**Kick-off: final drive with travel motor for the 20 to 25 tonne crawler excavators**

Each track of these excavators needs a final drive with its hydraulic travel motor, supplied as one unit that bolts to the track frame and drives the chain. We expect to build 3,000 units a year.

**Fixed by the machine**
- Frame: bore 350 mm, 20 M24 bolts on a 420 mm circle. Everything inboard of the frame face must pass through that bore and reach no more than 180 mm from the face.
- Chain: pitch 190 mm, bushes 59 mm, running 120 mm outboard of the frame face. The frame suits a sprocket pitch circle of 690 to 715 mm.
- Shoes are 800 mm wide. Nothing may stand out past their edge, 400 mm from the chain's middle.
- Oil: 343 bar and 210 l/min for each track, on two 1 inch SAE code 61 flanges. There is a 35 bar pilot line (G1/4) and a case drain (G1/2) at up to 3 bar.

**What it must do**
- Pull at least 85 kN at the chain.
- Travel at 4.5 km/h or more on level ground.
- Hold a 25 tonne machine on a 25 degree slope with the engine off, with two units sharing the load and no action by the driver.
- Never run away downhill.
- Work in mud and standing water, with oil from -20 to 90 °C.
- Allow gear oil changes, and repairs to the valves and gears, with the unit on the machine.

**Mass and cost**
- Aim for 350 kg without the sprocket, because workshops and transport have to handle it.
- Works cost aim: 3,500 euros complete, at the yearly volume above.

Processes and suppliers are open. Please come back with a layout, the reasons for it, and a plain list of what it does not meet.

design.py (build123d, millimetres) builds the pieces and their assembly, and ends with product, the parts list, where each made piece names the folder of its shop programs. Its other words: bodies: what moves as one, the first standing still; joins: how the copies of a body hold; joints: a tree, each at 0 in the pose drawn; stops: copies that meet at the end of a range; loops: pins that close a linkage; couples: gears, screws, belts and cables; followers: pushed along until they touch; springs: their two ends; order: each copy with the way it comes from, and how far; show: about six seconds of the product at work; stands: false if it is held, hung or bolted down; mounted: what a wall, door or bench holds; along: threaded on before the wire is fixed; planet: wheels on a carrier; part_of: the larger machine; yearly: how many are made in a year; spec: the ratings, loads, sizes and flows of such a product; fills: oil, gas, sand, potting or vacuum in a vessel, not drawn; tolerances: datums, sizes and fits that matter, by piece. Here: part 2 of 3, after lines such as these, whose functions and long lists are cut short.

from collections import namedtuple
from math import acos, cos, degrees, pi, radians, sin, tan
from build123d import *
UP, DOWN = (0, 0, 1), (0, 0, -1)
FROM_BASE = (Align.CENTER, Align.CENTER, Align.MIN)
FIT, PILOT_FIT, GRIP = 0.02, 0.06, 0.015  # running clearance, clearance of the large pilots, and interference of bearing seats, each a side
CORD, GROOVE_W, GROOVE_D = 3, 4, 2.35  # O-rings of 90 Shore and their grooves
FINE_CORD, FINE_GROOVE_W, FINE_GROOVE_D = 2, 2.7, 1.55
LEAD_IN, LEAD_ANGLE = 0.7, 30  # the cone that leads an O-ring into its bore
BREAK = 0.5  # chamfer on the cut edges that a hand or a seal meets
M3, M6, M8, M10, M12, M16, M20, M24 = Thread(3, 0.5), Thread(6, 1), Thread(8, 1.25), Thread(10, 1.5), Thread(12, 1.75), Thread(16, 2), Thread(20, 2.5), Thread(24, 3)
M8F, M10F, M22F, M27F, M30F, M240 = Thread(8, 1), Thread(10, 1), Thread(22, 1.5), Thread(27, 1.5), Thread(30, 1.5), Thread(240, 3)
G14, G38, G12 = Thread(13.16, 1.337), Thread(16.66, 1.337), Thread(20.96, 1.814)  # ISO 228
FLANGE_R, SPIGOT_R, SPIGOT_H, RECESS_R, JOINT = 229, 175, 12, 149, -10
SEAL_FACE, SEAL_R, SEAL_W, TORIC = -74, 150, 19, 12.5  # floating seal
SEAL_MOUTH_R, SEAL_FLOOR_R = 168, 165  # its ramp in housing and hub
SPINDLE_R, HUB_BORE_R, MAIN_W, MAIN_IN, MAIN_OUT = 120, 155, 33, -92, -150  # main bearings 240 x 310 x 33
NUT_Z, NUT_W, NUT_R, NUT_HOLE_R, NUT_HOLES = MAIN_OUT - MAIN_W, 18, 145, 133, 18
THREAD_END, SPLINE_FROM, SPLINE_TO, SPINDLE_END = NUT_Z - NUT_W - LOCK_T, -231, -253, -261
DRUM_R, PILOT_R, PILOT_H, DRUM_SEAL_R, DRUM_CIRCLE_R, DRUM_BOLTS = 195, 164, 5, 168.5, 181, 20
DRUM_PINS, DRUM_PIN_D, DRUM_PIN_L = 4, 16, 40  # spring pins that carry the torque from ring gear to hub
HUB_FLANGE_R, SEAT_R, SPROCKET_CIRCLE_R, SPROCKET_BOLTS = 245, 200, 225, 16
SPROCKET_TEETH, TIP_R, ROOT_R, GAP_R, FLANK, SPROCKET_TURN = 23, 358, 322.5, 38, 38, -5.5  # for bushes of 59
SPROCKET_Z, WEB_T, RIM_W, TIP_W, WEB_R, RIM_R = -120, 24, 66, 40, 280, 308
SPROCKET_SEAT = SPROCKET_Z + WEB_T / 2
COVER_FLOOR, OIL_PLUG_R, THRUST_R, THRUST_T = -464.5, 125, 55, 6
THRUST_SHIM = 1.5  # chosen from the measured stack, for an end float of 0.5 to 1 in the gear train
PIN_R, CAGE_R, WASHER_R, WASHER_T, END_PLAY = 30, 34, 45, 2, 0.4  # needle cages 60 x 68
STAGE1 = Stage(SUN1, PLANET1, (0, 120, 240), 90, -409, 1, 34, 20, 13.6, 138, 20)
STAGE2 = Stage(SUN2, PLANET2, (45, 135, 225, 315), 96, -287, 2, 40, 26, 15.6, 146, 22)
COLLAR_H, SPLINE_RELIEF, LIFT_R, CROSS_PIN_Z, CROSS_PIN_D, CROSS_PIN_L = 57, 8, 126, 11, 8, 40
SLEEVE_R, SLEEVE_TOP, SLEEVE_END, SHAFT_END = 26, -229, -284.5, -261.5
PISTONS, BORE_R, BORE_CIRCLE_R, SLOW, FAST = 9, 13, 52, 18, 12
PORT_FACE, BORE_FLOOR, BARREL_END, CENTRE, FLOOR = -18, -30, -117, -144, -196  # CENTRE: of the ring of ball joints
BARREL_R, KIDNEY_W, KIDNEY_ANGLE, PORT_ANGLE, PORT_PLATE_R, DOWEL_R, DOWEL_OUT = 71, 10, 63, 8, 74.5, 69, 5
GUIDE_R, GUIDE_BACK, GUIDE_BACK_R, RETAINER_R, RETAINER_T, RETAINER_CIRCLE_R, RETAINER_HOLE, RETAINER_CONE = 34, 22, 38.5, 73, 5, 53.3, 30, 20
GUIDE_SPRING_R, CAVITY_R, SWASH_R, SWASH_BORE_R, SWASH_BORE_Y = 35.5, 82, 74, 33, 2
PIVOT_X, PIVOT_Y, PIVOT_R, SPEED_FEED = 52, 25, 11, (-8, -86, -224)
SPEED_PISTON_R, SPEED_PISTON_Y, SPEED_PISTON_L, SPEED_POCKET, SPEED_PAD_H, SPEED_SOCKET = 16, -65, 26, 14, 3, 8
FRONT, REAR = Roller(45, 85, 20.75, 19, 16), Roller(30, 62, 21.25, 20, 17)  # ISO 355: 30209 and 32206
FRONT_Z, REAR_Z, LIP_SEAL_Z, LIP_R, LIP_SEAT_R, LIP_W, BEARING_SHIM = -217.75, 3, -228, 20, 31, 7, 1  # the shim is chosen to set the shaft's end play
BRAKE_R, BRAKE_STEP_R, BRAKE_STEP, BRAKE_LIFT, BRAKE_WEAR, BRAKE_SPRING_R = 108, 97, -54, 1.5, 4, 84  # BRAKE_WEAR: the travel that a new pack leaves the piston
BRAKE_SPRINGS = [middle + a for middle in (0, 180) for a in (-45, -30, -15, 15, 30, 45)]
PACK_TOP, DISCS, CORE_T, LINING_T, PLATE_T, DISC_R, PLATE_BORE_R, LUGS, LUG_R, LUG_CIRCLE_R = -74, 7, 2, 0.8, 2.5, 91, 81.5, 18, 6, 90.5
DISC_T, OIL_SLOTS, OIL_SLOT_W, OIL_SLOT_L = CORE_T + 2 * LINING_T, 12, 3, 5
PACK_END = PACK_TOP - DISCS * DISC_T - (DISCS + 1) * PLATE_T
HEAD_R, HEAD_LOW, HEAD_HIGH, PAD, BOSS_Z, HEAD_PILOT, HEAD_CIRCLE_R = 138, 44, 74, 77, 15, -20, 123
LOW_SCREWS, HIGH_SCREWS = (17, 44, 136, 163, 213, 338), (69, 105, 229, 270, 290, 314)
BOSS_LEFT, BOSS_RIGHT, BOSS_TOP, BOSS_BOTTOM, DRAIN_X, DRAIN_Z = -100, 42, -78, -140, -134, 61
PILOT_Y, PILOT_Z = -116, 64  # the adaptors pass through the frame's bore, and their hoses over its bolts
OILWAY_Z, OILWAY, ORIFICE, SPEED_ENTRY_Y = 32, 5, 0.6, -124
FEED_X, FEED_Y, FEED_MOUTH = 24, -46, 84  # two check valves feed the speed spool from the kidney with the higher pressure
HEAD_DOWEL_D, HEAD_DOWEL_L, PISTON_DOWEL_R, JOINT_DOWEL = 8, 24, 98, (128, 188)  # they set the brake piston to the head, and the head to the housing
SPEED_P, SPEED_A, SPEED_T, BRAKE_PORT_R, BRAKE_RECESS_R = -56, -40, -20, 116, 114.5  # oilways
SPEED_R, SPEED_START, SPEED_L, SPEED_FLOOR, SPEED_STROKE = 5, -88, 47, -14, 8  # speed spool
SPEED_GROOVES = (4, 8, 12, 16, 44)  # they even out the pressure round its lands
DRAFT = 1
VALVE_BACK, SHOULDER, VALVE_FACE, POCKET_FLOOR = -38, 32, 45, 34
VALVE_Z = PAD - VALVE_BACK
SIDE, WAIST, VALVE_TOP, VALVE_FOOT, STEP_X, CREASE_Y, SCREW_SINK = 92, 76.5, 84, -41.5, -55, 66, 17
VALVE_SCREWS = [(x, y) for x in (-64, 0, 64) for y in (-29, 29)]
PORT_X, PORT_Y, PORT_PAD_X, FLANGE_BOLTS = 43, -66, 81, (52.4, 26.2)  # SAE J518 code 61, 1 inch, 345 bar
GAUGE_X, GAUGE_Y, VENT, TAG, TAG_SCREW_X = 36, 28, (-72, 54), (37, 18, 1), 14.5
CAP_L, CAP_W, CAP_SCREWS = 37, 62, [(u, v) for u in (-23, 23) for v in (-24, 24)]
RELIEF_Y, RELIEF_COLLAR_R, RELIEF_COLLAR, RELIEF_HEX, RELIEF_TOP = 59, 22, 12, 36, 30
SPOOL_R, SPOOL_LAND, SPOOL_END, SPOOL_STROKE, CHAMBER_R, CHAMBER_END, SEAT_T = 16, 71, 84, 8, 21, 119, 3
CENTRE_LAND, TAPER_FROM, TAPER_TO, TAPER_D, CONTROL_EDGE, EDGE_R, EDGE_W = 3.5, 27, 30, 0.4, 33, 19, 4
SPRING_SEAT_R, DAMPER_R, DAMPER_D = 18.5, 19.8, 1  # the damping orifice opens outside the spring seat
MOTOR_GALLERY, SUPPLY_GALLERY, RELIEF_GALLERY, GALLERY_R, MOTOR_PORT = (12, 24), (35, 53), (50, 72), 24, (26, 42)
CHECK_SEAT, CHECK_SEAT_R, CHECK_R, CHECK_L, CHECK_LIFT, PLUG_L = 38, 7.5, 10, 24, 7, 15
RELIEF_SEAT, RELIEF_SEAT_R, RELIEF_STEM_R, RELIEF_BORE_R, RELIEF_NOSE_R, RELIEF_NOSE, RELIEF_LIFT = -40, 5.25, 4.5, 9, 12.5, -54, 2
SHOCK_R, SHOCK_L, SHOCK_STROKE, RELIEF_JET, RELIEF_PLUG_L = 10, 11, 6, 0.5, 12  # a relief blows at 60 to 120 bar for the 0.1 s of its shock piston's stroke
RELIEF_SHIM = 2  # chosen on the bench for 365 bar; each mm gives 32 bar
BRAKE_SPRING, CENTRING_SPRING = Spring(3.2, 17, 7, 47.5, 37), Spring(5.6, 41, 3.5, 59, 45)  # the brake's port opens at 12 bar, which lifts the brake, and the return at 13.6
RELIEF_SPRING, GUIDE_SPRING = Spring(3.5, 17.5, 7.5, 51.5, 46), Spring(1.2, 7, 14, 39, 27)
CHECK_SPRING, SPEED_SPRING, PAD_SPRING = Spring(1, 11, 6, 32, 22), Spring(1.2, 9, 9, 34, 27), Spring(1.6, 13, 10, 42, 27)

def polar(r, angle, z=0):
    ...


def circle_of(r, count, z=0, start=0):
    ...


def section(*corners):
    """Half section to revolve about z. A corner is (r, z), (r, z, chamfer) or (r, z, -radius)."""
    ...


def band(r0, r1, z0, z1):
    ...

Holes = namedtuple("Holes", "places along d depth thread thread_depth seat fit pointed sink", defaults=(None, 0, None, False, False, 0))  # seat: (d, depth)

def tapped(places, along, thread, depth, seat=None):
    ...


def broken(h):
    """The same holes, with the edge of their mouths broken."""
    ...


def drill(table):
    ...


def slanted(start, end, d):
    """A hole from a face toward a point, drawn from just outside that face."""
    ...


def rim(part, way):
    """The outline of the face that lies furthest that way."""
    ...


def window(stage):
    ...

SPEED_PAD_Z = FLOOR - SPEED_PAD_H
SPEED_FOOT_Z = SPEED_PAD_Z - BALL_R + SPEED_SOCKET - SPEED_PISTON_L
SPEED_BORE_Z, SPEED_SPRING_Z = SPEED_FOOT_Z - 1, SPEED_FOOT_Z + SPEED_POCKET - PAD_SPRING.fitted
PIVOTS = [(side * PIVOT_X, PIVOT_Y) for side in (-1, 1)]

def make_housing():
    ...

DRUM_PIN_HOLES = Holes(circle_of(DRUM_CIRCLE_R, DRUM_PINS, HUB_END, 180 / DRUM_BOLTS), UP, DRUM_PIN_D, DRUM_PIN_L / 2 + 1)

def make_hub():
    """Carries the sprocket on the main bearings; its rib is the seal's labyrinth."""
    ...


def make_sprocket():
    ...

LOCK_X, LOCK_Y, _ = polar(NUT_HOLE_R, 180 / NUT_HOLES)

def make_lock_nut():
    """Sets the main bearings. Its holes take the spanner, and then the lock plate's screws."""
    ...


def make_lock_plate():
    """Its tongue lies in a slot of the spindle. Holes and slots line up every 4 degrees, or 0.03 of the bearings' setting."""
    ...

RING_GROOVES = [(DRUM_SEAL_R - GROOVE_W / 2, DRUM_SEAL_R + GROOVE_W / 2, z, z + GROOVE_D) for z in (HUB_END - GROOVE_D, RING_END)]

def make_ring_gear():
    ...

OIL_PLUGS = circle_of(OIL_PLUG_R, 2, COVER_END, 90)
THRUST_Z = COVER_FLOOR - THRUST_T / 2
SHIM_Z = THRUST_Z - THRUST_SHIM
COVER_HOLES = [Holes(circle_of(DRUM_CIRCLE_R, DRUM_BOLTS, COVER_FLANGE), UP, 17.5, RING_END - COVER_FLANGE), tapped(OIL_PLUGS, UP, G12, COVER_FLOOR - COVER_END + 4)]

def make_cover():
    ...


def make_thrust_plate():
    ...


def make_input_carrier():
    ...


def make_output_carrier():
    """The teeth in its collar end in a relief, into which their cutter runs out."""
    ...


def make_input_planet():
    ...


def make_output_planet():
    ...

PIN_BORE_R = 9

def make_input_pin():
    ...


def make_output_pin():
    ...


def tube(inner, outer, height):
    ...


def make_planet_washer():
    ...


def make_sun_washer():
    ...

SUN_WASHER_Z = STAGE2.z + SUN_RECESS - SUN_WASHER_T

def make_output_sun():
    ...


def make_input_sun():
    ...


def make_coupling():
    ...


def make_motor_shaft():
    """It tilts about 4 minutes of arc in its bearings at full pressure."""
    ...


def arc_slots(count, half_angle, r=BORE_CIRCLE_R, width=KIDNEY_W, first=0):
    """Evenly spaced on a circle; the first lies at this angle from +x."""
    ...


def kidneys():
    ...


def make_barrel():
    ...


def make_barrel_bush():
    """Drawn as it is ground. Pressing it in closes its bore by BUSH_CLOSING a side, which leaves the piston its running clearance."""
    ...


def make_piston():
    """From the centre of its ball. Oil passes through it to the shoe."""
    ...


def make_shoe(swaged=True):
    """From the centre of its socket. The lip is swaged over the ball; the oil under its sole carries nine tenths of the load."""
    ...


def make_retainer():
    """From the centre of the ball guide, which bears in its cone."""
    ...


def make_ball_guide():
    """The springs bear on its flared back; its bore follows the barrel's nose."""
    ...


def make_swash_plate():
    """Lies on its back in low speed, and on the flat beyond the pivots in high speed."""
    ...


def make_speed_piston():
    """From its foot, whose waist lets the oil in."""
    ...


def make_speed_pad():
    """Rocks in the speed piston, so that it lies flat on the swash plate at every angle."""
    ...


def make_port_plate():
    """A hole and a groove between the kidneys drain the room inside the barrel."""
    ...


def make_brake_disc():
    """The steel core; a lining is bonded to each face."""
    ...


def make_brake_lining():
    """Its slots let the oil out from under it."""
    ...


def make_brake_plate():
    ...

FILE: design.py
BRAKE_TOP, BRAKE_SEALS, BACKUP_W = HEAD_PILOT - BRAKE_LIFT, ((BRAKE_R, -38, 1), (BRAKE_STEP_R, -61, -1)), 1.5  # bore, height, side of the backup ring
BRAKE_LAND = BRAKE_TOP - 9
BRAKE_POCKETS = [Holes([polar(BRAKE_SPRING_R, a, BRAKE_TOP) for a in BRAKE_SPRINGS], DOWN, BRAKE_SPRING.outer + 1, BRAKE_SPRING.fitted - BRAKE_LIFT),
                 Holes([(PISTON_DOWEL_R, 0, BRAKE_TOP)], DOWN, HEAD_DOWEL_D + 0.5, HEAD_DOWEL_L / 2 + 1)]  # the dowel's hole is set beside the housing's oilway


def make_brake_piston():
    big, small, bore, step, shoulder = BRAKE_R - 0.04, BRAKE_STEP_R - 0.04, BARREL_R + 1.5, BRAKE_STEP + BRAKE_WEAR, PACK_TOP + 2 + BRAKE_WEAR
    with BuildPart() as piston:
        revolve(section((bore, BRAKE_TOP), (big - 2, BRAKE_TOP), (big - 2, BRAKE_LAND), (big, BRAKE_LAND, 1), (big, step, 1), (small, step), (small, shoulder, 1), (DISC_R, shoulder),
                        (DISC_R, PACK_TOP), (PLATE_BORE_R, PACK_TOP), (PLATE_BORE_R, shoulder), (bore, shoulder)))
        for r, z, side in BRAKE_SEALS:
            revolve(band(r - GROOVE_D, r, z - side * GROOVE_W / 2, z + side * (GROOVE_W / 2 + BACKUP_W)), mode=Mode.SUBTRACT)
        drill(BRAKE_POCKETS)
    return piston.part


# ---------------------------------------------------------------- motor head
PORT_SEAT = (11, FINE_GROOVE_D)  # for an O-ring round an oilway
MOTOR_PORTS = [(side * MOTOR_PORT[0], MOTOR_PORT[1]) for side in (-1, 1)]
HOLLOW_R, HOLLOW_TOP, POCKET_Z, KIDNEY_TOP, SHAFT_ROOM, HEAD_SEAL_Z, SPOT = 88, 24, 41, 10, REAR_Z + 4, JOINT - 5, 1.6
HOLLOW_W, HOLLOW_ANGLE, PLATE_RECESS_R, HEAD_GAP_W, HEAD_GAP_ANGLE = 26, 25, PORT_PLATE_R + 1, 12, 29  # half angles of the hollows, and of the gaps that open them to the case
FEED_CHECKS = [(side * FEED_X, FEED_Y, PILOT_Z - 3.5) for side in (-1, 1)]
PLUGGED_WAYS = [  # mouth, direction, diameter, length and depth of the thread
    ((HEAD_R - 1, 0, OILWAY_Z), (-1, 0, 0), 6, HEAD_R + 2, 8.5),  # from the counterbalance spool to the brake
    ((FEED_MOUTH, FEED_Y, PILOT_Z), (-1, 0, 0), 6, FEED_MOUTH - SPEED_P + 3, 8.5),  # from the check valves ...
    ((SPEED_P, BOSS_BOTTOM + 1, PILOT_Z), (0, 1, 0), OILWAY, FEED_Y - BOSS_BOTTOM - 1, 8.5),  # ... to the speed spool
    ((SPEED_T, BOSS_BOTTOM + 1, PILOT_Z), (0, 1, 0), OILWAY, 4 - HOLLOW_R - BOSS_BOTTOM, 8.5),  # its vent
    *[((x, y, HEAD_HIGH + 1), DOWN, OILWAY, HEAD_HIGH + 2 - KIDNEY_TOP, 23) for x, y, _ in FEED_CHECKS]]  # from the kidneys to the check valves
SPEED_LINE = slanted((SPEED_A, SPEED_ENTRY_Y, JOINT), (SPEED_A, PILOT_Y, PILOT_Z), OILWAY - 1)
SPEED_ORIFICE = tuple(Vector(SPEED_LINE.places[0]) + 4.5 * Vector(SPEED_LINE.along))  # it damps the speed piston, and the housing keeps it in
HEAD_DOWELS = [(PISTON_DOWEL_R, 0, HEAD_PILOT), polar(*JOINT_DOWEL, JOINT)]
WEAR_HOLE = (0, 94)  # through it and the hollow below, a depth gauge reaches the brake piston: 95.5 from the plug's seat on a new pack
HEAD_HOLES = [
    broken(Holes([polar(HEAD_CIRCLE_R, a, HEAD_LOW + SPOT) for a in LOW_SCREWS], DOWN, 17.5, HEAD_LOW + SPOT - JOINT, seat=(27, SPOT))),
    broken(Holes([polar(HEAD_CIRCLE_R, a, HEAD_HIGH + SPOT) for a in HIGH_SCREWS], DOWN, 17.5, HEAD_HIGH + SPOT - JOINT, seat=(27, SPOT))),
    tapped([(x, y, PAD) for x, y in VALVE_SCREWS], DOWN, M12, 27),
    *[slanted((x, y, PAD), polar(BORE_CIRCLE_R, angle, KIDNEY_TOP - 6), 18) for (x, y), angle in zip(MOTOR_PORTS, (132, 48))],  # to the kidneys
    Holes([(0, 0, PAD)], DOWN, OILWAY, PAD - OILWAY_Z),  # working pressure for the brake
    tapped([(0, 0, SHAFT_ROOM)], UP, M6, 8)._replace(depth=OILWAY_Z - SHAFT_ROOM + 1),  # for the orifice that bleeds the brake
    *[tapped([tuple(Vector(at) - Vector(way) * 2)], way, M8F, thread + 2)._replace(sink=12.5) for at, way, *_, thread in PLUGGED_WAYS],
    *[Holes([at], way, d, length, pointed=True) for at, way, d, length, _ in PLUGGED_WAYS],
    Holes([(BRAKE_PORT_R, 0, JOINT)], UP, OILWAY - 1, OILWAY_Z - JOINT, seat=PORT_SEAT),
    Holes([(SPEED_A, SPEED_ENTRY_Y, JOINT)], UP, OILWAY - 1, 3, seat=PORT_SEAT),
    tapped(SPEED_LINE.places, SPEED_LINE.along, M6, 12.5),
    SPEED_LINE,
    Holes([(SPEED_T, 2 - HOLLOW_R, HOLLOW_TOP)], UP, OILWAY - 1, PILOT_Z - HOLLOW_TOP, pointed=True),  # vents the speed piston
    Holes([(-78, 0, HEAD_PILOT)], UP, 16, DRAIN_Z - HEAD_PILOT + 4, pointed=True),  # case drain
    tapped([(DRAIN_X, 0, DRAIN_Z)], (1, 0, 0), G12, 17),
    Holes([(DRAIN_X, 0, DRAIN_Z)], (1, 0, 0), 14, -DRAIN_X - 79, pointed=True),
    tapped([(BOSS_LEFT, PILOT_Y, PILOT_Z)], (1, 0, 0), G14, 14),
    Holes([(BOSS_LEFT, PILOT_Y, PILOT_Z)], (1, 0, 0), 2 * SPEED_R, SPEED_FLOOR - BOSS_LEFT, fit=True),
    Holes([(0, DOWEL_R, JOINT)], UP, 6, 16 - DOWEL_OUT, fit=True),
    Holes(HEAD_DOWELS, UP, HEAD_DOWEL_D, HEAD_DOWEL_L / 2, fit=True),
    broken(tapped([(*WEAR_HOLE, HEAD_HIGH + SPOT)], DOWN, M10F, 10, (16, SPOT))),
    Holes([(*WEAR_HOLE, HEAD_HIGH + SPOT)], DOWN, OILWAY, HEAD_HIGH + SPOT - HOLLOW_TOP + 2),
]
HEAD_UNDERSIDE = [(0, SHAFT_ROOM), (REAR.outside / 2 - 4, SHAFT_ROOM), (REAR.outside / 2 - 4, REAR_Z + BEARING_SHIM), (REAR.outside / 2 - GRIP, REAR_Z + BEARING_SHIM),
                  (REAR.outside / 2 - GRIP, JOINT, 0.5), (PLATE_RECESS_R, JOINT), (PLATE_RECESS_R, HEAD_PILOT),
                  (BRAKE_R - FIT, HEAD_PILOT, 1), (BRAKE_R - FIT, JOINT), (HEAD_R, JOINT, BREAK), (HEAD_R, BOSS_Z), (0, BOSS_Z)]
HEAD_GROOVE = (BRAKE_R - GROOVE_D, BRAKE_R, HEAD_SEAL_Z - GROOVE_W / 2, HEAD_SEAL_Z + GROOVE_W / 2)
HEAD_FLATS = [(BOSS_LEFT, (PILOT_Y, PILOT_Z), 25, 1.7), (DRAIN_X, (0, DRAIN_Z), 50, 3.1)]  # seats of the adaptors: x, centre, diameter, and depth under the broken edge


def head_casting(stock=0):
    """All that lies above the parting, with stock on the valve's pad."""
    with BuildPart() as casting:
        with BuildSketch(Plane.XY.offset(BOSS_Z)):
            Circle(HEAD_R)
        extrude(amount=HEAD_LOW + SPOT - BOSS_Z, taper=DRAFT)
        fillet(casting.edges().group_by(Axis.Z)[-1], 1)
        with BuildSketch(Plane.XY.offset(BOSS_Z)) as plateau:
            Polygon((73, 70), (73, 98), (103, 130), (103, 150), (-103, 150), (-103, 130), (-73, 98), (-73, 70), (-85, 60), (-85, BOSS_TOP), (-85, -150), (150, -150), (150, -90), (85, -70), (85, 60), align=None)
            Circle(HEAD_R + 1, mode=Mode.INTERSECT)
            Polygon((BOSS_LEFT - 3, BOSS_BOTTOM), (BOSS_RIGHT, BOSS_BOTTOM), (BOSS_RIGHT + 10, -120), (-70, BOSS_TOP + 10), (BOSS_LEFT - 3, BOSS_TOP - 10), align=None)
            Rectangle(-DRAIN_X + 4, 42, align=(Align.MAX, Align.CENTER))
            fillet(plateau.vertices(), 4)
        extrude(amount=HEAD_HIGH + SPOT - BOSS_Z, taper=DRAFT)
        with BuildSketch(Plane.XY.offset(HEAD_HIGH + SPOT)):
            with Locations((0, 11)):
                RectangleRounded(2 * WAIST + 4, 102, 8)
        extrude(amount=PAD + stock - HEAD_HIGH - SPOT, taper=5)
        with BuildSketch(Plane.XY.offset(POCKET_Z)):  # cast hollows under the valve
            with GridLocations(64, 0, 2, 1), Locations((0, -6)):
                RectangleRounded(36, 52, 8)
        extrude(amount=PAD, taper=-2, mode=Mode.SUBTRACT)
    return casting.part


def head_hollows():
    """Cored into the underside, between the two rows of brake springs."""
    with BuildPart() as hollows:
        with BuildSketch(Plane.XY.offset(HOLLOW_TOP)):
            add(arc_slots(2, HOLLOW_ANGLE, HOLLOW_R, HOLLOW_W, 90))
        extrude(amount=HEAD_PILOT - 30 - HOLLOW_TOP, taper=DRAFT)
        fillet(hollows.edges().group_by(Axis.Z)[-1], 5)
    return hollows.part


def head_gaps():
    """Milled from the port plate's recess into each hollow, so that the hollows drain while the brake piston lies on the head."""
    return arc_slots(2, HEAD_GAP_ANGLE, PLATE_RECESS_R, HEAD_GAP_W, 90)


def make_head():
    with BuildPart() as head:
        add(head_casting())
        revolve(section(*HEAD_UNDERSIDE))
        add(head_hollows(), mode=Mode.SUBTRACT)
        revolve(band(*HEAD_GROOVE), mode=Mode.SUBTRACT)
        with BuildSketch(Plane.XY.offset(JOINT)):
            add(kidneys())
        extrude(amount=KIDNEY_TOP - JOINT, mode=Mode.SUBTRACT)
        with BuildSketch(Plane.XY.offset(JOINT)):
            add(head_gaps())
        extrude(amount=HEAD_PILOT - JOINT, mode=Mode.SUBTRACT)
        for x, centre, d, depth in HEAD_FLATS:
            with Locations(Plane((x, *centre), z_dir=(-1, 0, 0))):
                add(revolved((0, 0), (d / 2, 0), (d / 2, depth), (d / 2 + 2, depth + 2), (0, depth + 2)), mode=Mode.SUBTRACT)
        chamfer(head.edges().filter_by(GeomType.LINE).filter_by_position(Axis.X, DRAIN_X - 0.01, DRAIN_X + 0.01), BREAK)
        drill(HEAD_HOLES)
    return head.part


def make_speed_spool():
    """From its pilot end; the nose guides the spring and is the stop."""
    r, neck, nose = SPEED_R - 0.015, SPEED_R - 2, SPEED_FLOOR - SPEED_START - SPEED_STROKE
    with BuildPart() as spool:
        revolve(section((0, 0), (r, 0, 0.5), (r, 20), (neck, 20), (neck, SPEED_L - 6), (r, SPEED_L - 6), (r, SPEED_L), (neck, SPEED_L), (neck, nose, 0.5), (0, nose)))
        for z in SPEED_GROOVES:
            revolve(band(r - 0.5, SPEED_R, z - 0.5, z + 0.5), mode=Mode.SUBTRACT)
    return spool.part


# ---------------------------------------------------------------- counterbalance valve
def valve_core():
    """The cored galleries: spool, main ports, reliefs and the two passages that cross between them."""
    mx, my = MOTOR_PORT
    with BuildPart() as core:
        for side in (-1, 1):
            rounds = [(0, SPOOL_R - 3, 0, SIDE), (0, GALLERY_R, *MOTOR_GALLERY), (0, GALLERY_R, *SUPPLY_GALLERY), (RELIEF_Y, RELIEF_NOSE_R - 2.5, 20, SIDE), (RELIEF_Y, 17, *RELIEF_GALLERY)]
            for y, r, start, end in rounds:
                with Locations(Plane((side * start, y, 0), z_dir=(side, 0, 0))):
                    Cylinder(r, end - start, align=FROM_BASE)
            with Locations(Plane((side * PORT_X, PORT_Y, 0), z_dir=(0, 1, 0))):
                Cylinder(9, 3 - PORT_Y - GALLERY_R, align=FROM_BASE)
            riser = [(side * 18, 21, 0), (side * mx, my, 0), (side * (mx + 2), RELIEF_Y - 3, 0)]
            crossing = [(side * x, y, side * z) for x, y, z in ((58, RELIEF_Y + 3, 8), (55, 64, 22), (10, 64, 22), (-mx, my, 22), (-mx, my, 0))]
            for points, r in ((riser, 7), (crossing, 5.5)):
                for start, end in zip(points, points[1:]):
                    with Locations(Plane(start, z_dir=Vector(end) - Vector(start))):
                        Cylinder(r, (Vector(end) - Vector(start)).length, align=FROM_BASE)
                with Locations(*points[1:-1]):
                    Sphere(r + 0.5 if r < 7 else 9.5)
    return core.part


def round_off(*arc):
    """Takes the body's top edge off along an arc through three places (y, z)."""
    (front, high), _, (top, low) = arc
    with BuildSketch(Plane.YZ) as corner:
        with BuildLine():
            ThreePointArc(*arc)
            Polyline((top, low), (top + 5, low), (top + 5, high + 5), (front, high + 5), (front, high))
        make_face()
    extrude(corner.sketch, 2 * SIDE, both=True, mode=Mode.SUBTRACT)


def valve_casting(stock=0):
    """The outside of the body, with stock on the faces that are milled."""
    side, back = SIDE + stock, -VALVE_BACK + stock
    with BuildPart() as casting:
        with BuildSketch() as plan:
            Polygon((-WAIST, VALVE_FOOT), (WAIST, VALVE_FOOT), (WAIST, -CAP_W / 2 - 1), (side + 2, -CAP_W / 2 - 1), (side + 2, VALVE_TOP), (-side - 2, VALVE_TOP), (-side - 2, -CAP_W / 2 - 1), (-WAIST, -CAP_W / 2 - 1), align=None)
            fillet(plan.vertices(), 3)
        extrude(plan.sketch, SHOULDER, taper=DRAFT)
        extrude(plan.sketch, -back, taper=DRAFT)
        round_off((CREASE_Y + 2, SHOULDER), (VALVE_TOP - 5, SHOULDER - 5), (VALVE_TOP, SHOULDER / 2 - 2))
        with BuildSketch(Plane.XY.offset(SHOULDER / 2)) as plateau:
            Polygon((0.5 - WAIST, VALVE_FOOT + 0.5), (WAIST - 0.5, VALVE_FOOT + 0.5), (WAIST - 0.5, CAP_W / 2), (SIDE - 1, CAP_W / 2), (SIDE - 1, VALVE_TOP - 0.5), (STEP_X - 2, VALVE_TOP - 0.5), (STEP_X - 2, 42),
                    (0.5 - WAIST, 42), align=None)
            fillet(plateau.vertices(), 6)
        extrude(amount=VALVE_FACE - SHOULDER / 2, taper=2)
        round_off((CREASE_Y, VALVE_FACE), (VALVE_TOP - 6, VALVE_FACE - 9), (VALVE_TOP, SHOULDER / 2 + 2))
        with BuildPart(mode=Mode.PRIVATE) as pocket:
            with BuildSketch(Plane.XY.offset(POCKET_FLOOR)) as floor:
                Polygon((-49, -55), (-14.5, -55), (-14.5, -19), (-30, -19), (-30, 11), (-49, 11), align=None)
                fillet(floor.vertices(), 6)
            extrude(amount=VALVE_FACE + 1 - POCKET_FLOOR, taper=-15)
            fillet(pocket.edges().group_by(Axis.Z)[0], 4)
            mirror(about=Plane.YZ)
        add(pocket.part, mode=Mode.SUBTRACT)
        with BuildSketch(Plane.XZ.offset(CAP_W / 2 - 1)) as pad:
            Polygon((-PORT_PAD_X, 0), (1 - PORT_PAD_X, -22), (PORT_PAD_X - 1, -22), (PORT_PAD_X, 0), (PORT_PAD_X - 1, 22), (1 - PORT_PAD_X, 22), align=None)
            with Locations((-PORT_X, 0), (PORT_X, 0)):
                Circle(30)
            fillet([v for v in pad.vertices() if abs(v.Y) > 20], 6)
        extrude(amount=1 - CAP_W / 2 - PORT_Y + stock)
    return casting.part


def both_sides(places, *hole, **more):
    return [Holes([(side * SIDE, y, z) for y, z in places], (-side, 0, 0), *hole, **more) for side in (-1, 1)]


VALVE_HOLES = [
    broken(Holes([(x, y, VALVE_FACE) for x, y in VALVE_SCREWS], DOWN, 13, VALVE_FACE - VALVE_BACK + 0.5, seat=(19.5, SCREW_SINK))),
    *both_sides([(0, 0)], 2 * CHAMBER_R, SIDE - SPOOL_LAND, fit=True),
    *both_sides([(0, 0)], 2 * SPOOL_R, SIDE, fit=True),
    *[Holes([(side * x, 0, DAMPER_R)], (-side, 0, 0), d, depth) for side in (-1, 1) for x, d, depth in ((SPOOL_LAND, 2, 14), (SPOOL_LAND - 14, DAMPER_D, 6))],  # damping orifices
    *both_sides([(RELIEF_Y, 0)], 2 * RELIEF_NOSE_R, 1 - RELIEF_NOSE, fit=True),
    *both_sides([(RELIEF_Y, 0)], M30F.d - M30F.pitch, 26, M30F, 23.5, (M30F.d + 2, GROOVE_W)),
    *both_sides(CAP_SCREWS, M10.d - M10.pitch, 18, M10, 15.5),
    broken(Holes([(side * PORT_X, PORT_Y, 0) for side in (-1, 1)], (0, 1, 0), 25, 20)),
    broken(tapped([(side * PORT_X + u * FLANGE_BOLTS[0] / 2, PORT_Y, v * FLANGE_BOLTS[1] / 2) for side in (-1, 1) for u in (-1, 1) for v in (-1, 1)], (0, 1, 0), M10, 18)),
    Holes([(x, y, VALVE_BACK) for x, y in MOTOR_PORTS], UP, 18, -VALVE_BACK - 2, seat=(26, GROOVE_D)),
    Holes([(0, 0, VALVE_BACK)], UP, OILWAY, -VALVE_BACK - SPOOL_R + 3, seat=PORT_SEAT),  # to the brake
    broken(tapped([(side * GAUGE_X, GAUGE_Y, VALVE_FACE) for side in (-1, 1)], DOWN, G38, 16, (24, 3))),
    Holes([(side * (GAUGE_X + 2), GAUGE_Y - 3.5, VALVE_FACE - 17) for side in (-1, 1)], DOWN, 6, VALVE_FACE - 17),  # gauge ports
    broken(tapped([(*VENT, SHOULDER)], DOWN, M10F, 10, (16, SPOT))),
    Holes([(*VENT, SHOULDER)], DOWN, OILWAY, SHOULDER - 10),
    tapped([(side * TAG_SCREW_X, 0, VALVE_FACE) for side in (-1, 1)], DOWN, M3, 6.5),
]
VALVE_LEAD_INS = [(SIDE, M30F.d / 2 + 1, LEAD_IN), (RELIEF_GALLERY[0] + 1, RELIEF_NOSE_R, 2 * LEAD_IN)]  # for each relief's two O-rings: x of the mouth, bore and rise


def make_valve_body():
    """The milled faces for caps, hoses and head have their edges broken."""
    casting = valve_casting()
    with BuildPart() as back_edge:
        with Locations((0, 0, VALVE_BACK)):
            Box(4 * SIDE, 4 * SIDE, BREAK, align=FROM_BASE)
        extrude(Face(rim(casting, DOWN).offset_2d(-BREAK)), BREAK, dir=UP, taper=-45, mode=Mode.SUBTRACT)
    with BuildPart() as body:
        add(casting)
        Box(2 * SIDE, 4 * SIDE, 4 * SIDE, mode=Mode.INTERSECT)
        chamfer([edge for way in ((-1, 0, 0), (1, 0, 0), (0, -1, 0)) for edge in rim(body.part, way).edges() if edge.length > 7], BREAK)
        add(back_edge.part, mode=Mode.SUBTRACT)
        add(valve_core(), mode=Mode.SUBTRACT)
        drill(VALVE_HOLES)
        for side in (-1, 1):
            with Locations(Plane((side * CONTROL_EDGE, 0, 0), z_dir=(side, 0, 0))):  # the edge that meters is cut, not cored
                Cylinder(EDGE_R, EDGE_W, align=FROM_BASE, mode=Mode.SUBTRACT)
            for x, r, rise in VALVE_LEAD_INS:
                with Locations(Plane((side * x, RELIEF_Y, 0), z_dir=(-side, 0, 0))):
                    Cone(r + rise, r, rise / tan(radians(LEAD_ANGLE)), align=FROM_BASE, mode=Mode.SUBTRACT)
    return body.part


CAP_SEAL_R, CAP_CORNER, CAP_DEPTH = 24.5, 2, CHAMBER_END - SIDE  # the chamber's floor is flat under the spring, and runs into the wall with a radius
CAP_BORE_R, CAP_SEAT_R = CENTRING_SPRING.outer / 2 + CAP_CORNER, CAP_SEAL_R + CORD / 2
CAP_HOLES = [Holes([(u, v, CAP_L) for u, v in CAP_SCREWS], DOWN, 10.5, CAP_L)]


def cap_casting(stock=0):
    with BuildPart() as casting:
        with BuildSketch(Plane.XY.offset(-stock)):
            RectangleRounded(CAP_W + 1 + stock / 30, 2 * SHOULDER + 1 + stock / 30, 4)
        extrude(amount=CAP_L + 2 * stock, taper=DRAFT)
    return casting.part


def make_spool_cap():
    with BuildPart() as cap:
        add(cap_casting())
        chamfer([edge for way in (UP, DOWN) for edge in rim(cap.part, way).edges()], BREAK)
        revolve(section((0, 0), (CAP_SEAT_R, 0), (CAP_SEAT_R, GROOVE_D), (CAP_BORE_R, GROOVE_D), (CAP_BORE_R, CAP_DEPTH, -CAP_CORNER), (0, CAP_DEPTH)), mode=Mode.SUBTRACT)
        drill(CAP_HOLES)
    return cap.part


def cross_holes(r, z, d):
    return [Holes([polar(r, a, z)], polar(-1, a), d, 2 * r) for a in (0, 90)]


SPOOL_NECK_R, SPOOL_FLOOR, BALANCING_GROOVES = SPOOL_R - 3.5, 11, (35, 57, 62, 67)
SPOOL_HOLES = [h for side in (-1, 1) for h in cross_holes(SPOOL_NECK_R, side * 18, 9) + cross_holes(SPOOL_R, side * 45, 11)]
SPOOL_TAPER = [(SPOOL_R - 0.015 - TAPER_D, TAPER_FROM), (SPOOL_R - 0.015, TAPER_TO)]
TAP_ROOM = 4


def plug_mouth(thread, length, top):
    """Lead-in, O-ring seat and thread for a plug, from the face at top down to the floor of the tapping hole."""
    r, core, end = thread.d / 2, (thread.d - thread.pitch) / 2, top - length
    return [(r + 1 + LEAD_IN, top), (r + 1, top - LEAD_IN / tan(radians(LEAD_ANGLE))), (r + 1, top - GROOVE_W), (r, top - GROOVE_W), (r, end - 1), (core, end - 1), (core, end - TAP_ROOM)]


def make_spool():
    """Each half has a neck that opens the return over a taper, and holds a check valve."""
    r = SPOOL_R - 0.015
    with BuildPart() as spool:
        revolve(section((0, 0), (r, 0), (r, CENTRE_LAND), (SPOOL_NECK_R, CENTRE_LAND), (SPOOL_NECK_R, TAPER_FROM), *SPOOL_TAPER, (r, SPOOL_LAND, 0.8), (SPOOL_R - 2, SPOOL_LAND), (SPOOL_R - 2, SPOOL_END),
                        *plug_mouth(M22F, PLUG_L, SPOOL_END), (CHECK_R, SPOOL_END - PLUG_L - TAP_ROOM), (CHECK_R, CHECK_SEAT), (CHECK_SEAT_R, CHECK_SEAT), (CHECK_SEAT_R, SPOOL_FLOOR), (0, SPOOL_FLOOR)))
        for z in BALANCING_GROOVES:
            revolve(band(r - 0.5, SPOOL_R, z - 0.5, z + 0.5), mode=Mode.SUBTRACT)
        mirror(about=Plane.XY)
        drill(SPOOL_HOLES)
    return spool.part


CHECK_POCKET = CHECK_L + CHECK_LIFT - CHECK_SPRING.fitted


def make_check_poppet():
    """From its seat. Supply pressure lifts it by the ring outside the seat."""
    r, pocket = CHECK_R - FIT, CHECK_SPRING.outer / 2 + 0.5
    with BuildPart() as poppet:
        revolve(section((1.5, -1.5), (CHECK_SEAT_R - 1.5, -1.5), (CHECK_SEAT_R + 1, 1), (CHECK_SEAT_R + 1, 10), (r, 11.5), (r, CHECK_L, 0.5), (pocket, CHECK_L), (pocket, CHECK_POCKET), (1.5, CHECK_POCKET)))
    return poppet.part


def hexagon(across_flats, z):
    """Mills a hexagon on all that stands above z."""
    with BuildSketch(Plane.XY.offset(z)) as flats:
        Circle(across_flats)
        RegularPolygon(across_flats / 2, 6, major_radius=False, mode=Mode.SUBTRACT)
    extrude(flats.sketch, 2 * across_flats, mode=Mode.SUBTRACT)


def plug_shank(thread, length):
    """An O-ring lies in the thread's relief."""
    r, relief = thread.d / 2, thread.d / 2 + 1 - GROOVE_D
    return [(0, -length), (r, -length, 1), (r, -GROOVE_W), (relief, -GROOVE_W), (relief, 0)]


SPOOL_PLUG_HEX, SPOOL_PLUG_R, SPOOL_PLUG_NOSE, RELIEF_PLUG_HEX, RELIEF_PLUG_R, RELIEF_PLUG_H = 22, 12.5, CHAMBER_END - SPOOL_STROKE - SPOOL_END, 30, 16.5, 8


def make_spool_plug():
    """Fitted with thread lock. Its nose meets the cap at the end of the spool's stroke."""
    with BuildPart() as plug:
        revolve(section(*plug_shank(M22F, PLUG_L), (SPOOL_R - 2.2, 0), (SPOOL_R - 2.2, 6), (SPOOL_PLUG_R, 12), (SPOOL_PLUG_R, SPOOL_PLUG_NOSE, 0.5), (0, SPOOL_PLUG_NOSE)))
        hexagon(SPOOL_PLUG_HEX, SPOOL_PLUG_NOSE - 12)
    return plug.part


def make_spring_seat():
    return tube(SPOOL_R - 1.8, SPRING_SEAT_R, SEAT_T)


RELIEF_SEAL_Z, RELIEF_THREAD, NOSE_BACKUP_W, POPPET_LAND, POPPET_BORE_R = RELIEF_NOSE + 5.5, 17, 1.3, 5, 3
SHOCK_STOP = RELIEF_TOP - RELIEF_PLUG_L - TAP_ROOM
SHOCK_Z = SHOCK_STOP + SHOCK_STROKE
RELIEF_SPRING_Z, RELIEF_STEM_END = SHOCK_Z - RELIEF_SHIM - RELIEF_SPRING.fitted, SHOCK_Z + SHOCK_L - 1
RELIEF_HOLES = [*cross_holes(RELIEF_NOSE_R, RELIEF_SEAT + 3.5, 6), Holes([(RELIEF_NOSE_R, 0, RELIEF_SPRING_Z + 5.5)], (-1, 0, 0), 2, 6)]  # outlets, and the vent of the spring's room
POPPET_CONE = [(RELIEF_SEAT_R + way, RELIEF_SEAT + way) for way in (-1.5, 1.5)]
SHOCK_BORE, STEM_RECESS = (SHOCK_R, SHOCK_Z + SHOCK_L - RELIEF_TOP), (SHOCK_R - 2, RELIEF_STEM_END + RELIEF_LIFT - RELIEF_TOP)  # in the plug: radius and floor


def make_relief_sleeve():
    """From the underside of its collar. Its seat and the poppet's guide are hardened and ground."""
    r, relief, nose, groove = M30F.d / 2, M30F.d / 2 + 1 - GROOVE_D, RELIEF_NOSE_R - FIT, FINE_GROOVE_W / 2 + NOSE_BACKUP_W
    with BuildPart() as sleeve:
        revolve(section((RELIEF_SEAT_R, RELIEF_NOSE), (nose, RELIEF_NOSE, 1), (nose, -RELIEF_THREAD), (r, -RELIEF_THREAD, 1), (r, -GROOVE_W), (relief, -GROOVE_W), (relief, 0), (RELIEF_COLLAR_R, 0),
                        (RELIEF_COLLAR_R, RELIEF_TOP - 2.5), (RELIEF_HEX / 2 - 0.5, RELIEF_TOP), *plug_mouth(M27F, RELIEF_PLUG_L, RELIEF_TOP),
                        (RELIEF_BORE_R, SHOCK_STOP), (RELIEF_BORE_R, RELIEF_SEAT), (RELIEF_SEAT_R, RELIEF_SEAT)))
        revolve(band(RELIEF_NOSE_R - FINE_GROOVE_D, r, RELIEF_SEAL_Z - groove, RELIEF_SEAL_Z + groove), mode=Mode.SUBTRACT)
        hexagon(RELIEF_HEX, RELIEF_COLLAR)
        drill(RELIEF_HOLES)
    return sleeve.part


def make_relief_poppet():
    """Oil passes through its jet and drives the shock piston home. It then presses on the stem's end, so the spring holds only the ring between seat and stem."""
    (_, tip), (neck, floor) = POPPET_CONE
    stem, land, under = RELIEF_STEM_R - 0.015, RELIEF_BORE_R - FIT, RELIEF_SPRING_Z - POPPET_LAND
    with BuildPart() as poppet:
        revolve(section((RELIEF_JET / 2, tip), *POPPET_CONE, (neck, under - 2), (land, under), (land, RELIEF_SPRING_Z), (stem, RELIEF_SPRING_Z), (stem, RELIEF_STEM_END, 0.3),
                        (POPPET_BORE_R, RELIEF_STEM_END), (POPPET_BORE_R, floor), (RELIEF_JET / 2, floor)))
    return poppet.part


def make_shock_piston():
    """A ring on the poppet's stem that brings the spring up to its setting."""
    with BuildPart() as piston:
        revolve(section((RELIEF_STEM_R, 0), (SHOCK_R - FIT, 0, 0.3), (SHOCK_R - FIT, SHOCK_L, 0.3), (RELIEF_STEM_R, SHOCK_L)))
    return piston.part


def make_relief_plug():
    with BuildPart() as plug:
        revolve(section(*plug_shank(M27F, RELIEF_PLUG_L), (RELIEF_PLUG_R, 0), (RELIEF_PLUG_R, RELIEF_PLUG_H, 1), (0, RELIEF_PLUG_H)))
        hexagon(RELIEF_PLUG_HEX, 2)
        for r, floor in (SHOCK_BORE, STEM_RECESS):
            revolve(band(0, r, -RELIEF_PLUG_L, floor), mode=Mode.SUBTRACT)
    return plug.part


TAG_HOLE = 3.4


def make_tag():
    with BuildPart() as tag:
        with BuildSketch():
            RectangleRounded(*TAG[:2], 1.5)
            with GridLocations(2 * TAG_SCREW_X, 0, 2, 1):
                Circle(TAG_HOLE / 2, mode=Mode.SUBTRACT)
        extrude(amount=TAG[2])
    return tag.part


# ---------------------------------------------------------------- springs and bought parts
def make_spring(spring):
    return tube(spring.outer / 2 - spring.wire, spring.outer / 2, spring.fitted)


def revolved(*corners):
    with BuildPart() as part:
        revolve(section(*corners))
    return part.part


def socket_screw(d, length, head=None, height=None, socket=None):
    """ISO 4762, or with other sizes a socket plug."""
    head, height = head or {8: 13, 10: 16, 12: 18, 16: 24}[d], d if height is None else height
    with BuildPart() as screw:
        revolve(section((0, -length), (d / 2, -length, 0.6), (d / 2, 0), *([(head / 2, 0), (head / 2, height, 0.1 * height)] if height else []), (0, height)))
        with BuildSketch(Plane.XY.offset(height)):
            RegularPolygon((socket or d - 2) / 2, 6, major_radius=False)
        extrude(amount=-0.55 * min(d, length), mode=Mode.SUBTRACT)
    return screw.part


def make_sprocket_bolt():
    with BuildPart() as bolt:
        with BuildSketch():
            RegularPolygon(15, 6, major_radius=False)
        extrude(amount=12.5)
        revolve(section((0, -55), (M20.d / 2, -55, 0.6), (M20.d / 2, 0), (0, 0)))
    return bolt.part


def adaptor(thread, stud, hexagons, nipple, length, bore):
    """Each hexagon is (across flats, height of its top)."""
    top = hexagons[-1][1]
    with BuildPart() as fitting:
        for across_flats, height in hexagons:
            with BuildSketch():
                RegularPolygon(across_flats / 2, 6, major_radius=False)
            extrude(amount=height)
        revolve(section((0, -stud), (thread.d / 2, -stud, 1), (thread.d / 2, 0), (nipple / 2 - 1, 1), (nipple / 2 - 1, top + 1), (nipple / 2, top + 2), (nipple / 2, length, 1), (0, length)))
        Hole(bore / 2)
    return fitting.part


def orifice(head, height):
    with BuildPart() as plug:
        add(socket_screw(M6.d, 6, head, height, 3))
        Hole(ORIFICE / 2)
    return plug.part


def dowel(d, length):
    return revolved((0, 0), (d / 2, 0, 0.6), (d / 2, length, 0.6), (0, length))


def o_ring(bore, cord=CORD):
    with BuildPart() as ring:
        Torus((bore + cord) / 2, cord / 2)
    return ring.part


def roller_rings(b):
    """Cup and cone of a taper roller bearing; the cup's back lies on z = 0."""
    small, large = 0.44 * b.outside, 0.44 * b.outside + b.cup / 5
    cup = revolved((small, 0), (b.outside / 2, 0, 1), (b.outside / 2, b.cup), (large, b.cup))
    front = b.width - b.cone
    return cup, revolved((b.bore / 2, front), (small + front / 5 - 0.03, front), (large - 0.03, b.cup), (b.bore / 2 + 7, b.width), (b.bore / 2, b.width, 1))

def main_bearing_rings():
    """An angular contact bearing: the inner ring, with its balls, takes thrust on z = 0 and the outer ring at the other face."""
    middle = (SPINDLE_R + HUB_BORE_R) / 2
    inner = revolved((SPINDLE_R, 0, 2), (SPINDLE_R + 13, 0), (middle + 8, -7), (middle + 8, -16), (middle, -26), (SPINDLE_R + 7, -MAIN_W + 1), (SPINDLE_R, -MAIN_W + 1))
    outer = revolved((HUB_BORE_R, -1), (middle + 8.03, -1), (middle + 8.03, -16), (middle + 0.03, -26), (HUB_BORE_R - 12, -MAIN_W), (HUB_BORE_R, -MAIN_W, 2))
    return inner, outer


def slotted_pin(d, length):
    """ISO 8752."""
    with BuildPart() as pin:
        revolve(section((5 * d / 16, 0), (d / 2, 0, d / 12), (d / 2, -length, d / 12), (5 * d / 16, -length)))
        Box(1, d, 2 * length, align=(Align.CENTER, Align.MAX, Align.CENTER), mode=Mode.SUBTRACT)
    return pin.part


UNIT = Location((0, 0, TIP_R * max(-sin(radians(SPROCKET_TURN + 360 * k / SPROCKET_TEETH - 0.9)) for k in range(SPROCKET_TEETH))), (90, 0, 0))
ROTOR = UNIT * Rot(0, 0, 180)
VALVE = UNIT * Pos(0, 0, VALVE_Z)
SIDES = [VALVE * Rot(0, 0, turn) * Plane.YZ.location for turn in (180, 0)]  # left and right, z along the spool
RELIEFS = [VALVE * Plane((side * SIDE, RELIEF_Y, 0), x_dir=(0, 0, 1), z_dir=(side, 0, 0)).location for side in (-1, 1)]
SPEED = UNIT * Plane((SPEED_START, PILOT_Y, PILOT_Z), z_dir=(1, 0, 0)).location
FLIP = Rot(180, 0, 0)
BALLS = [(x, y, CENTRE + y * tan(radians(SLOW))) for x, y, _ in circle_of(BORE_CIRCLE_R, PISTONS, 0, 180)]
SWASH = UNIT * Pos(0, 0, CENTRE) * Rot(SLOW, 0, 0)
PINS = {stage: [UNIT * Rot(0, 0, a) * Pos(stage.centres, 0, stage.z) for a in stage.angles] for stage in (STAGE1, STAGE2)}
DISC_CORES = [PACK_END + PLATE_T + LINING_T + k * (DISC_T + PLATE_T) for k in range(DISCS)]
GUIDE_SPRING_FEET = circle_of(GUIDE_SPRING_R, PISTONS, CENTRE + GUIDE_BACK, 180 + 180 / PISTONS)
BRAKE_SPRING_FEET = [polar(BRAKE_SPRING_R, a, HEAD_PILOT - BRAKE_SPRING.fitted) for a in BRAKE_SPRINGS]
SPEED_PAD, SPEED_FOOT, SPEED_SPRING_FOOT = [(0, SPEED_PISTON_Y, z) for z in (SPEED_PAD_Z, SPEED_FOOT_Z, SPEED_SPRING_Z)]


def on_axis(z):
    return UNIT * Pos(0, 0, z)


def planet_places(stage):
    return [pin * Pos(0, 0, -WASHER_T - END_PLAY / 2) * Rot(0, 0, a * stage.sun.teeth / stage.planet.teeth) for a, pin in zip(stage.angles, PINS[stage])]


def cage_places(stage):
    return [place * Pos(0, 0, -k * stage.cage_w) for place in planet_places(stage) for k in range(1, stage.cages + 1)]


def facing(place, way):
    """A screw or plug whose thread goes into a hole at place, along way."""
    return Plane(place, z_dir=-Vector(way)).location


if __name__ == "__main__":
    main_inner, main_outer = main_bearing_rings()
    front_cup, front_cone = roller_rings(FRONT)
    rear_cup, rear_cone = roller_rings(REAR)
    main_places = [on_axis(MAIN_IN), on_axis(NUT_Z) * FLIP]
    seal_places = [on_axis(SEAL_FACE), on_axis(SEAL_FACE) * FLIP]
    seal_ring = revolved((SEAL_R, 1), (SEAL_R + 8, 0), (SEAL_R + 13, 0), (SEAL_R + 13, 3), (SEAL_MOUTH_R - 10.4, 3), (SEAL_FLOOR_R - 9.7, SEAL_W - 2), (SEAL_R, SEAL_W - 2))
    lip_seal = revolved((LIP_R + 2, 0), (LIP_SEAT_R, 0), (LIP_SEAT_R, LIP_W), (LIP_SEAT_R - 3, LIP_W), (LIP_SEAT_R - 3, 2), (LIP_R + 3, 2), (LIP_R + 3, LIP_W - 0.5), (LIP_R + 1.5, LIP_W - 0.5), (LIP_R, 5))
    brake_spring, relief_spring, guide_spring, check_spring, centring_spring = map(make_spring, (BRAKE_SPRING, RELIEF_SPRING, GUIDE_SPRING, CHECK_SPRING, CENTRING_SPRING))
    input_planet, output_planet, input_pin, output_pin = make_input_planet(), make_output_planet(), make_input_pin(), make_output_pin()
    washer, cage, wide_cage = make_planet_washer(), *[tube(PIN_R + 0.01, CAGE_R, stage.cage_w) for stage in PINS]
    spring_pin, drum_pin = slotted_pin(CROSS_PIN_D, CROSS_PIN_L), slotted_pin(DRUM_PIN_D, DRUM_PIN_L)
    bush, piston, shoe, disc, lining, plate = make_barrel_bush(), make_piston(), make_shoe(), make_brake_disc(), make_brake_lining(), make_brake_plate()
    cap, poppet, spool_plug, seat = make_spool_cap(), make_check_poppet(), make_spool_plug(), make_spring_seat()
    sleeve, relief_poppet, shock_piston, relief_plug = make_relief_sleeve(), make_relief_poppet(), make_shock_piston(), make_relief_plug()
    nose_backup = tube(RELIEF_NOSE_R - FINE_GROOVE_D, RELIEF_NOSE_R - 0.03, NOSE_BACKUP_W)
    feed_check, head_dowel = socket_screw(M8F.d, 6.5, M8F.d, 0, 4), dowel(HEAD_DOWEL_D, HEAD_DOWEL_L)
    short_screw, long_screw, drum_bolt, valve_screw, cap_screw, lock_screw = (socket_screw(*size) for size in ((16, 80), (16, 110), (16, 220), (12, 90), (10, 50), (8, 16)))
    sprocket_bolt, sprocket_washer = make_sprocket_bolt(), tube(10.5, 18.5, 3)
    oil_plug, gauge_plug, oilway_plug = socket_screw(G12.d, 14, 26, 4, 10), socket_screw(G38.d, 12, 22, 3, 8), socket_screw(M8F.d, 6, 8, 0, 4)
    tag_screw = revolved((0, -6), (1.5, -6, 0.3), (1.5, 0), (2.8, 0), (2.8, 2.4, 1.2), (0, 2.4))
    ball = Sphere(PIVOT_R)
    assembly = Compound(children=[
        UNIT * make_housing(),  # Housing-1
        UNIT * make_hub(),  # Hub-1
        on_axis(SPROCKET_Z) * Rot(0, 0, SPROCKET_TURN) * make_sprocket(),  # Sprocket-1
        *[UNIT * Pos(at) * FLIP * sprocket_washer for at in circle_of(SPROCKET_CIRCLE_R, SPROCKET_BOLTS, SPROCKET_SEAT - WEB_T)],  # Sprocket washer
        *[UNIT * Pos(at) * FLIP * sprocket_bolt for at in circle_of(SPROCKET_CIRCLE_R, SPROCKET_BOLTS, SPROCKET_SEAT - WEB_T - 3)],  # Sprocket bolt with thread lock
        *[place * main_inner for place in main_places],  # Main bearing inner ring
        *[place * main_outer for place in main_places],  # Main bearing outer ring
        *[place * seal_ring for place in seal_places],  # Floating seal ring
        *[place * Pos(0, 0, 10) * o_ring(310, TORIC) for place in seal_places],  # Toric ring
        on_axis(NUT_Z) * make_lock_nut(),  # Lock nut-1
        UNIT * Pos(LOCK_X, 0, THREAD_END) * make_lock_plate(),  # Lock plate-1
        *[UNIT * facing((LOCK_X, side * LOCK_Y, THREAD_END), UP) * lock_screw for side in (-1, 1)],  # Lock screw with thread lock
        UNIT * make_ring_gear(),  # Ring gear-1
        *[UNIT * Pos(x, y, z + DRUM_PIN_L / 2) * drum_pin for x, y, z in DRUM_PIN_HOLES.places],  # Drum pin
        *[on_axis(low + GROOVE_D / 2) * o_ring(2 * DRUM_SEAL_R - CORD) for _, _, low, _ in RING_GROOVES],  # Drum O-ring
        UNIT * make_cover(),  # Cover-1
        on_axis(THRUST_Z) * make_thrust_plate(),  # Thrust plate-1
        on_axis(SHIM_Z) * tube(45, THRUST_R - 0.1, THRUST_SHIM),  # Thrust shim-1
        *[UNIT * facing(at, UP) * drum_bolt for at in COVER_HOLES[0].places],  # Drum bolt
        *[UNIT * facing(at, UP) * oil_plug for at in OIL_PLUGS],  # Oil plug
        on_axis(STAGE1.z) * make_input_carrier(),  # Input carrier-1
        on_axis(STAGE2.z) * make_output_carrier(),  # Output carrier-1
        *[place * input_planet for place in planet_places(STAGE1)],  # Input planet
        *[place * output_planet for place in planet_places(STAGE2)],  # Output planet
        *[place * input_pin for place in PINS[STAGE1]],  # Input pin
        *[place * output_pin for place in PINS[STAGE2]],  # Output pin
        *[place * cage for place in cage_places(STAGE1)],  # Needle cage
        *[place * wide_cage for place in cage_places(STAGE2)],  # Wide needle cage
        *[place * Pos(0, 0, z) * washer for stage in PINS for place in PINS[stage] for z in (-WASHER_T, -window(stage))],  # Planet washer
        *[place * facing((PIN_BORE_R + CROSS_PIN_L - 1, 0, CROSS_PIN_Z), (-1, 0, 0)) * spring_pin for stage in PINS for place in PINS[stage]],  # Spring pin
        on_axis(SUN_WASHER_Z) * make_sun_washer(),  # Sun washer-1
        ROTOR * make_output_sun(),  # Output sun-1
        ROTOR * make_input_sun(),  # Input sun-1
        ROTOR * Pos(0, 0, SLEEVE_END) * make_coupling(),  # Coupling-1
        ROTOR * make_motor_shaft(),  # Motor shaft-1
        on_axis(LIP_SEAL_Z) * lip_seal,  # Lip seal-1
        on_axis(FRONT_Z) * front_cup,  # Front bearing cup-1
        on_axis(FRONT_Z) * front_cone,  # Front bearing cone-1
        on_axis(REAR_Z) * FLIP * rear_cup,  # Rear bearing cup-1
        on_axis(REAR_Z) * FLIP * rear_cone,  # Rear bearing cone-1
        on_axis(REAR_Z) * tube(25, REAR.outside / 2 - 0.1, BEARING_SHIM),  # Bearing shim-1
        ROTOR * make_barrel(),  # Barrel-1
        *[UNIT * Pos(x, y, BARREL_END) * bush for x, y, _ in BALLS],  # Barrel bush
        *[UNIT * Pos(at) * piston for at in BALLS],  # Piston
        *[UNIT * Pos(at) * Rot(SLOW, 0, 0) * shoe for at in BALLS],  # Shoe
        SWASH * Rot(0, 0, 180) * make_retainer(),  # Retainer-1
        ROTOR * Pos(0, 0, CENTRE) * make_ball_guide(),  # Ball guide-1
        *[UNIT * Pos(at) * guide_spring for at in GUIDE_SPRING_FEET],  # Guide spring
        on_axis(FLOOR) * make_swash_plate(),  # Swash plate-1
        *[UNIT * Pos(x, y, FLOOR) * ball for x, y in PIVOTS],  # Pivot ball
        UNIT * Pos(SPEED_FOOT) * make_speed_piston(),  # Speed piston-1
        UNIT * Pos(SPEED_PAD) * make_speed_pad(),  # Speed pad-1
        UNIT * Pos(SPEED_SPRING_FOOT) * make_spring(PAD_SPRING),  # Speed piston spring-1
        on_axis(PORT_FACE) * make_port_plate(),  # Port plate-1
        UNIT * Pos(0, DOWEL_R, JOINT - DOWEL_OUT) * dowel(6, 16),  # Port plate dowel-1
        *[ROTOR * Pos(0, 0, z) * disc for z in DISC_CORES],  # Brake disc
        *[ROTOR * Pos(0, 0, z + face) * lining for z in DISC_CORES for face in (-LINING_T, CORE_T)],  # Brake lining
        *[on_axis(PACK_END + k * (DISC_T + PLATE_T)) * plate for k in range(DISCS + 1)],  # Brake plate
        UNIT * make_brake_piston(),  # Brake piston-1
        *[UNIT * Pos(at) * brake_spring for at in BRAKE_SPRING_FEET],  # Brake spring
        *[on_axis(z) * o_ring(211) for z in (BRAKE_SEALS[0][1], HEAD_SEAL_Z)],  # Large O-ring
        on_axis(BRAKE_SEALS[1][1]) * o_ring(189),  # Step O-ring-1
        on_axis(BRAKE_SEALS[0][1] + GROOVE_W / 2) * tube(BRAKE_R - GROOVE_D, BRAKE_R - 0.03, BACKUP_W),  # Large backup ring-1
        on_axis(BRAKE_SEALS[1][1] - GROOVE_W / 2 - BACKUP_W) * tube(BRAKE_STEP_R - GROOVE_D, BRAKE_STEP_R - 0.03, BACKUP_W),  # Step backup ring-1
        UNIT * make_head(),  # Motor head-1
        *[UNIT * Pos(x, y, z - HEAD_DOWEL_L / 2) * head_dowel for x, y, z in HEAD_DOWELS],  # Head dowel
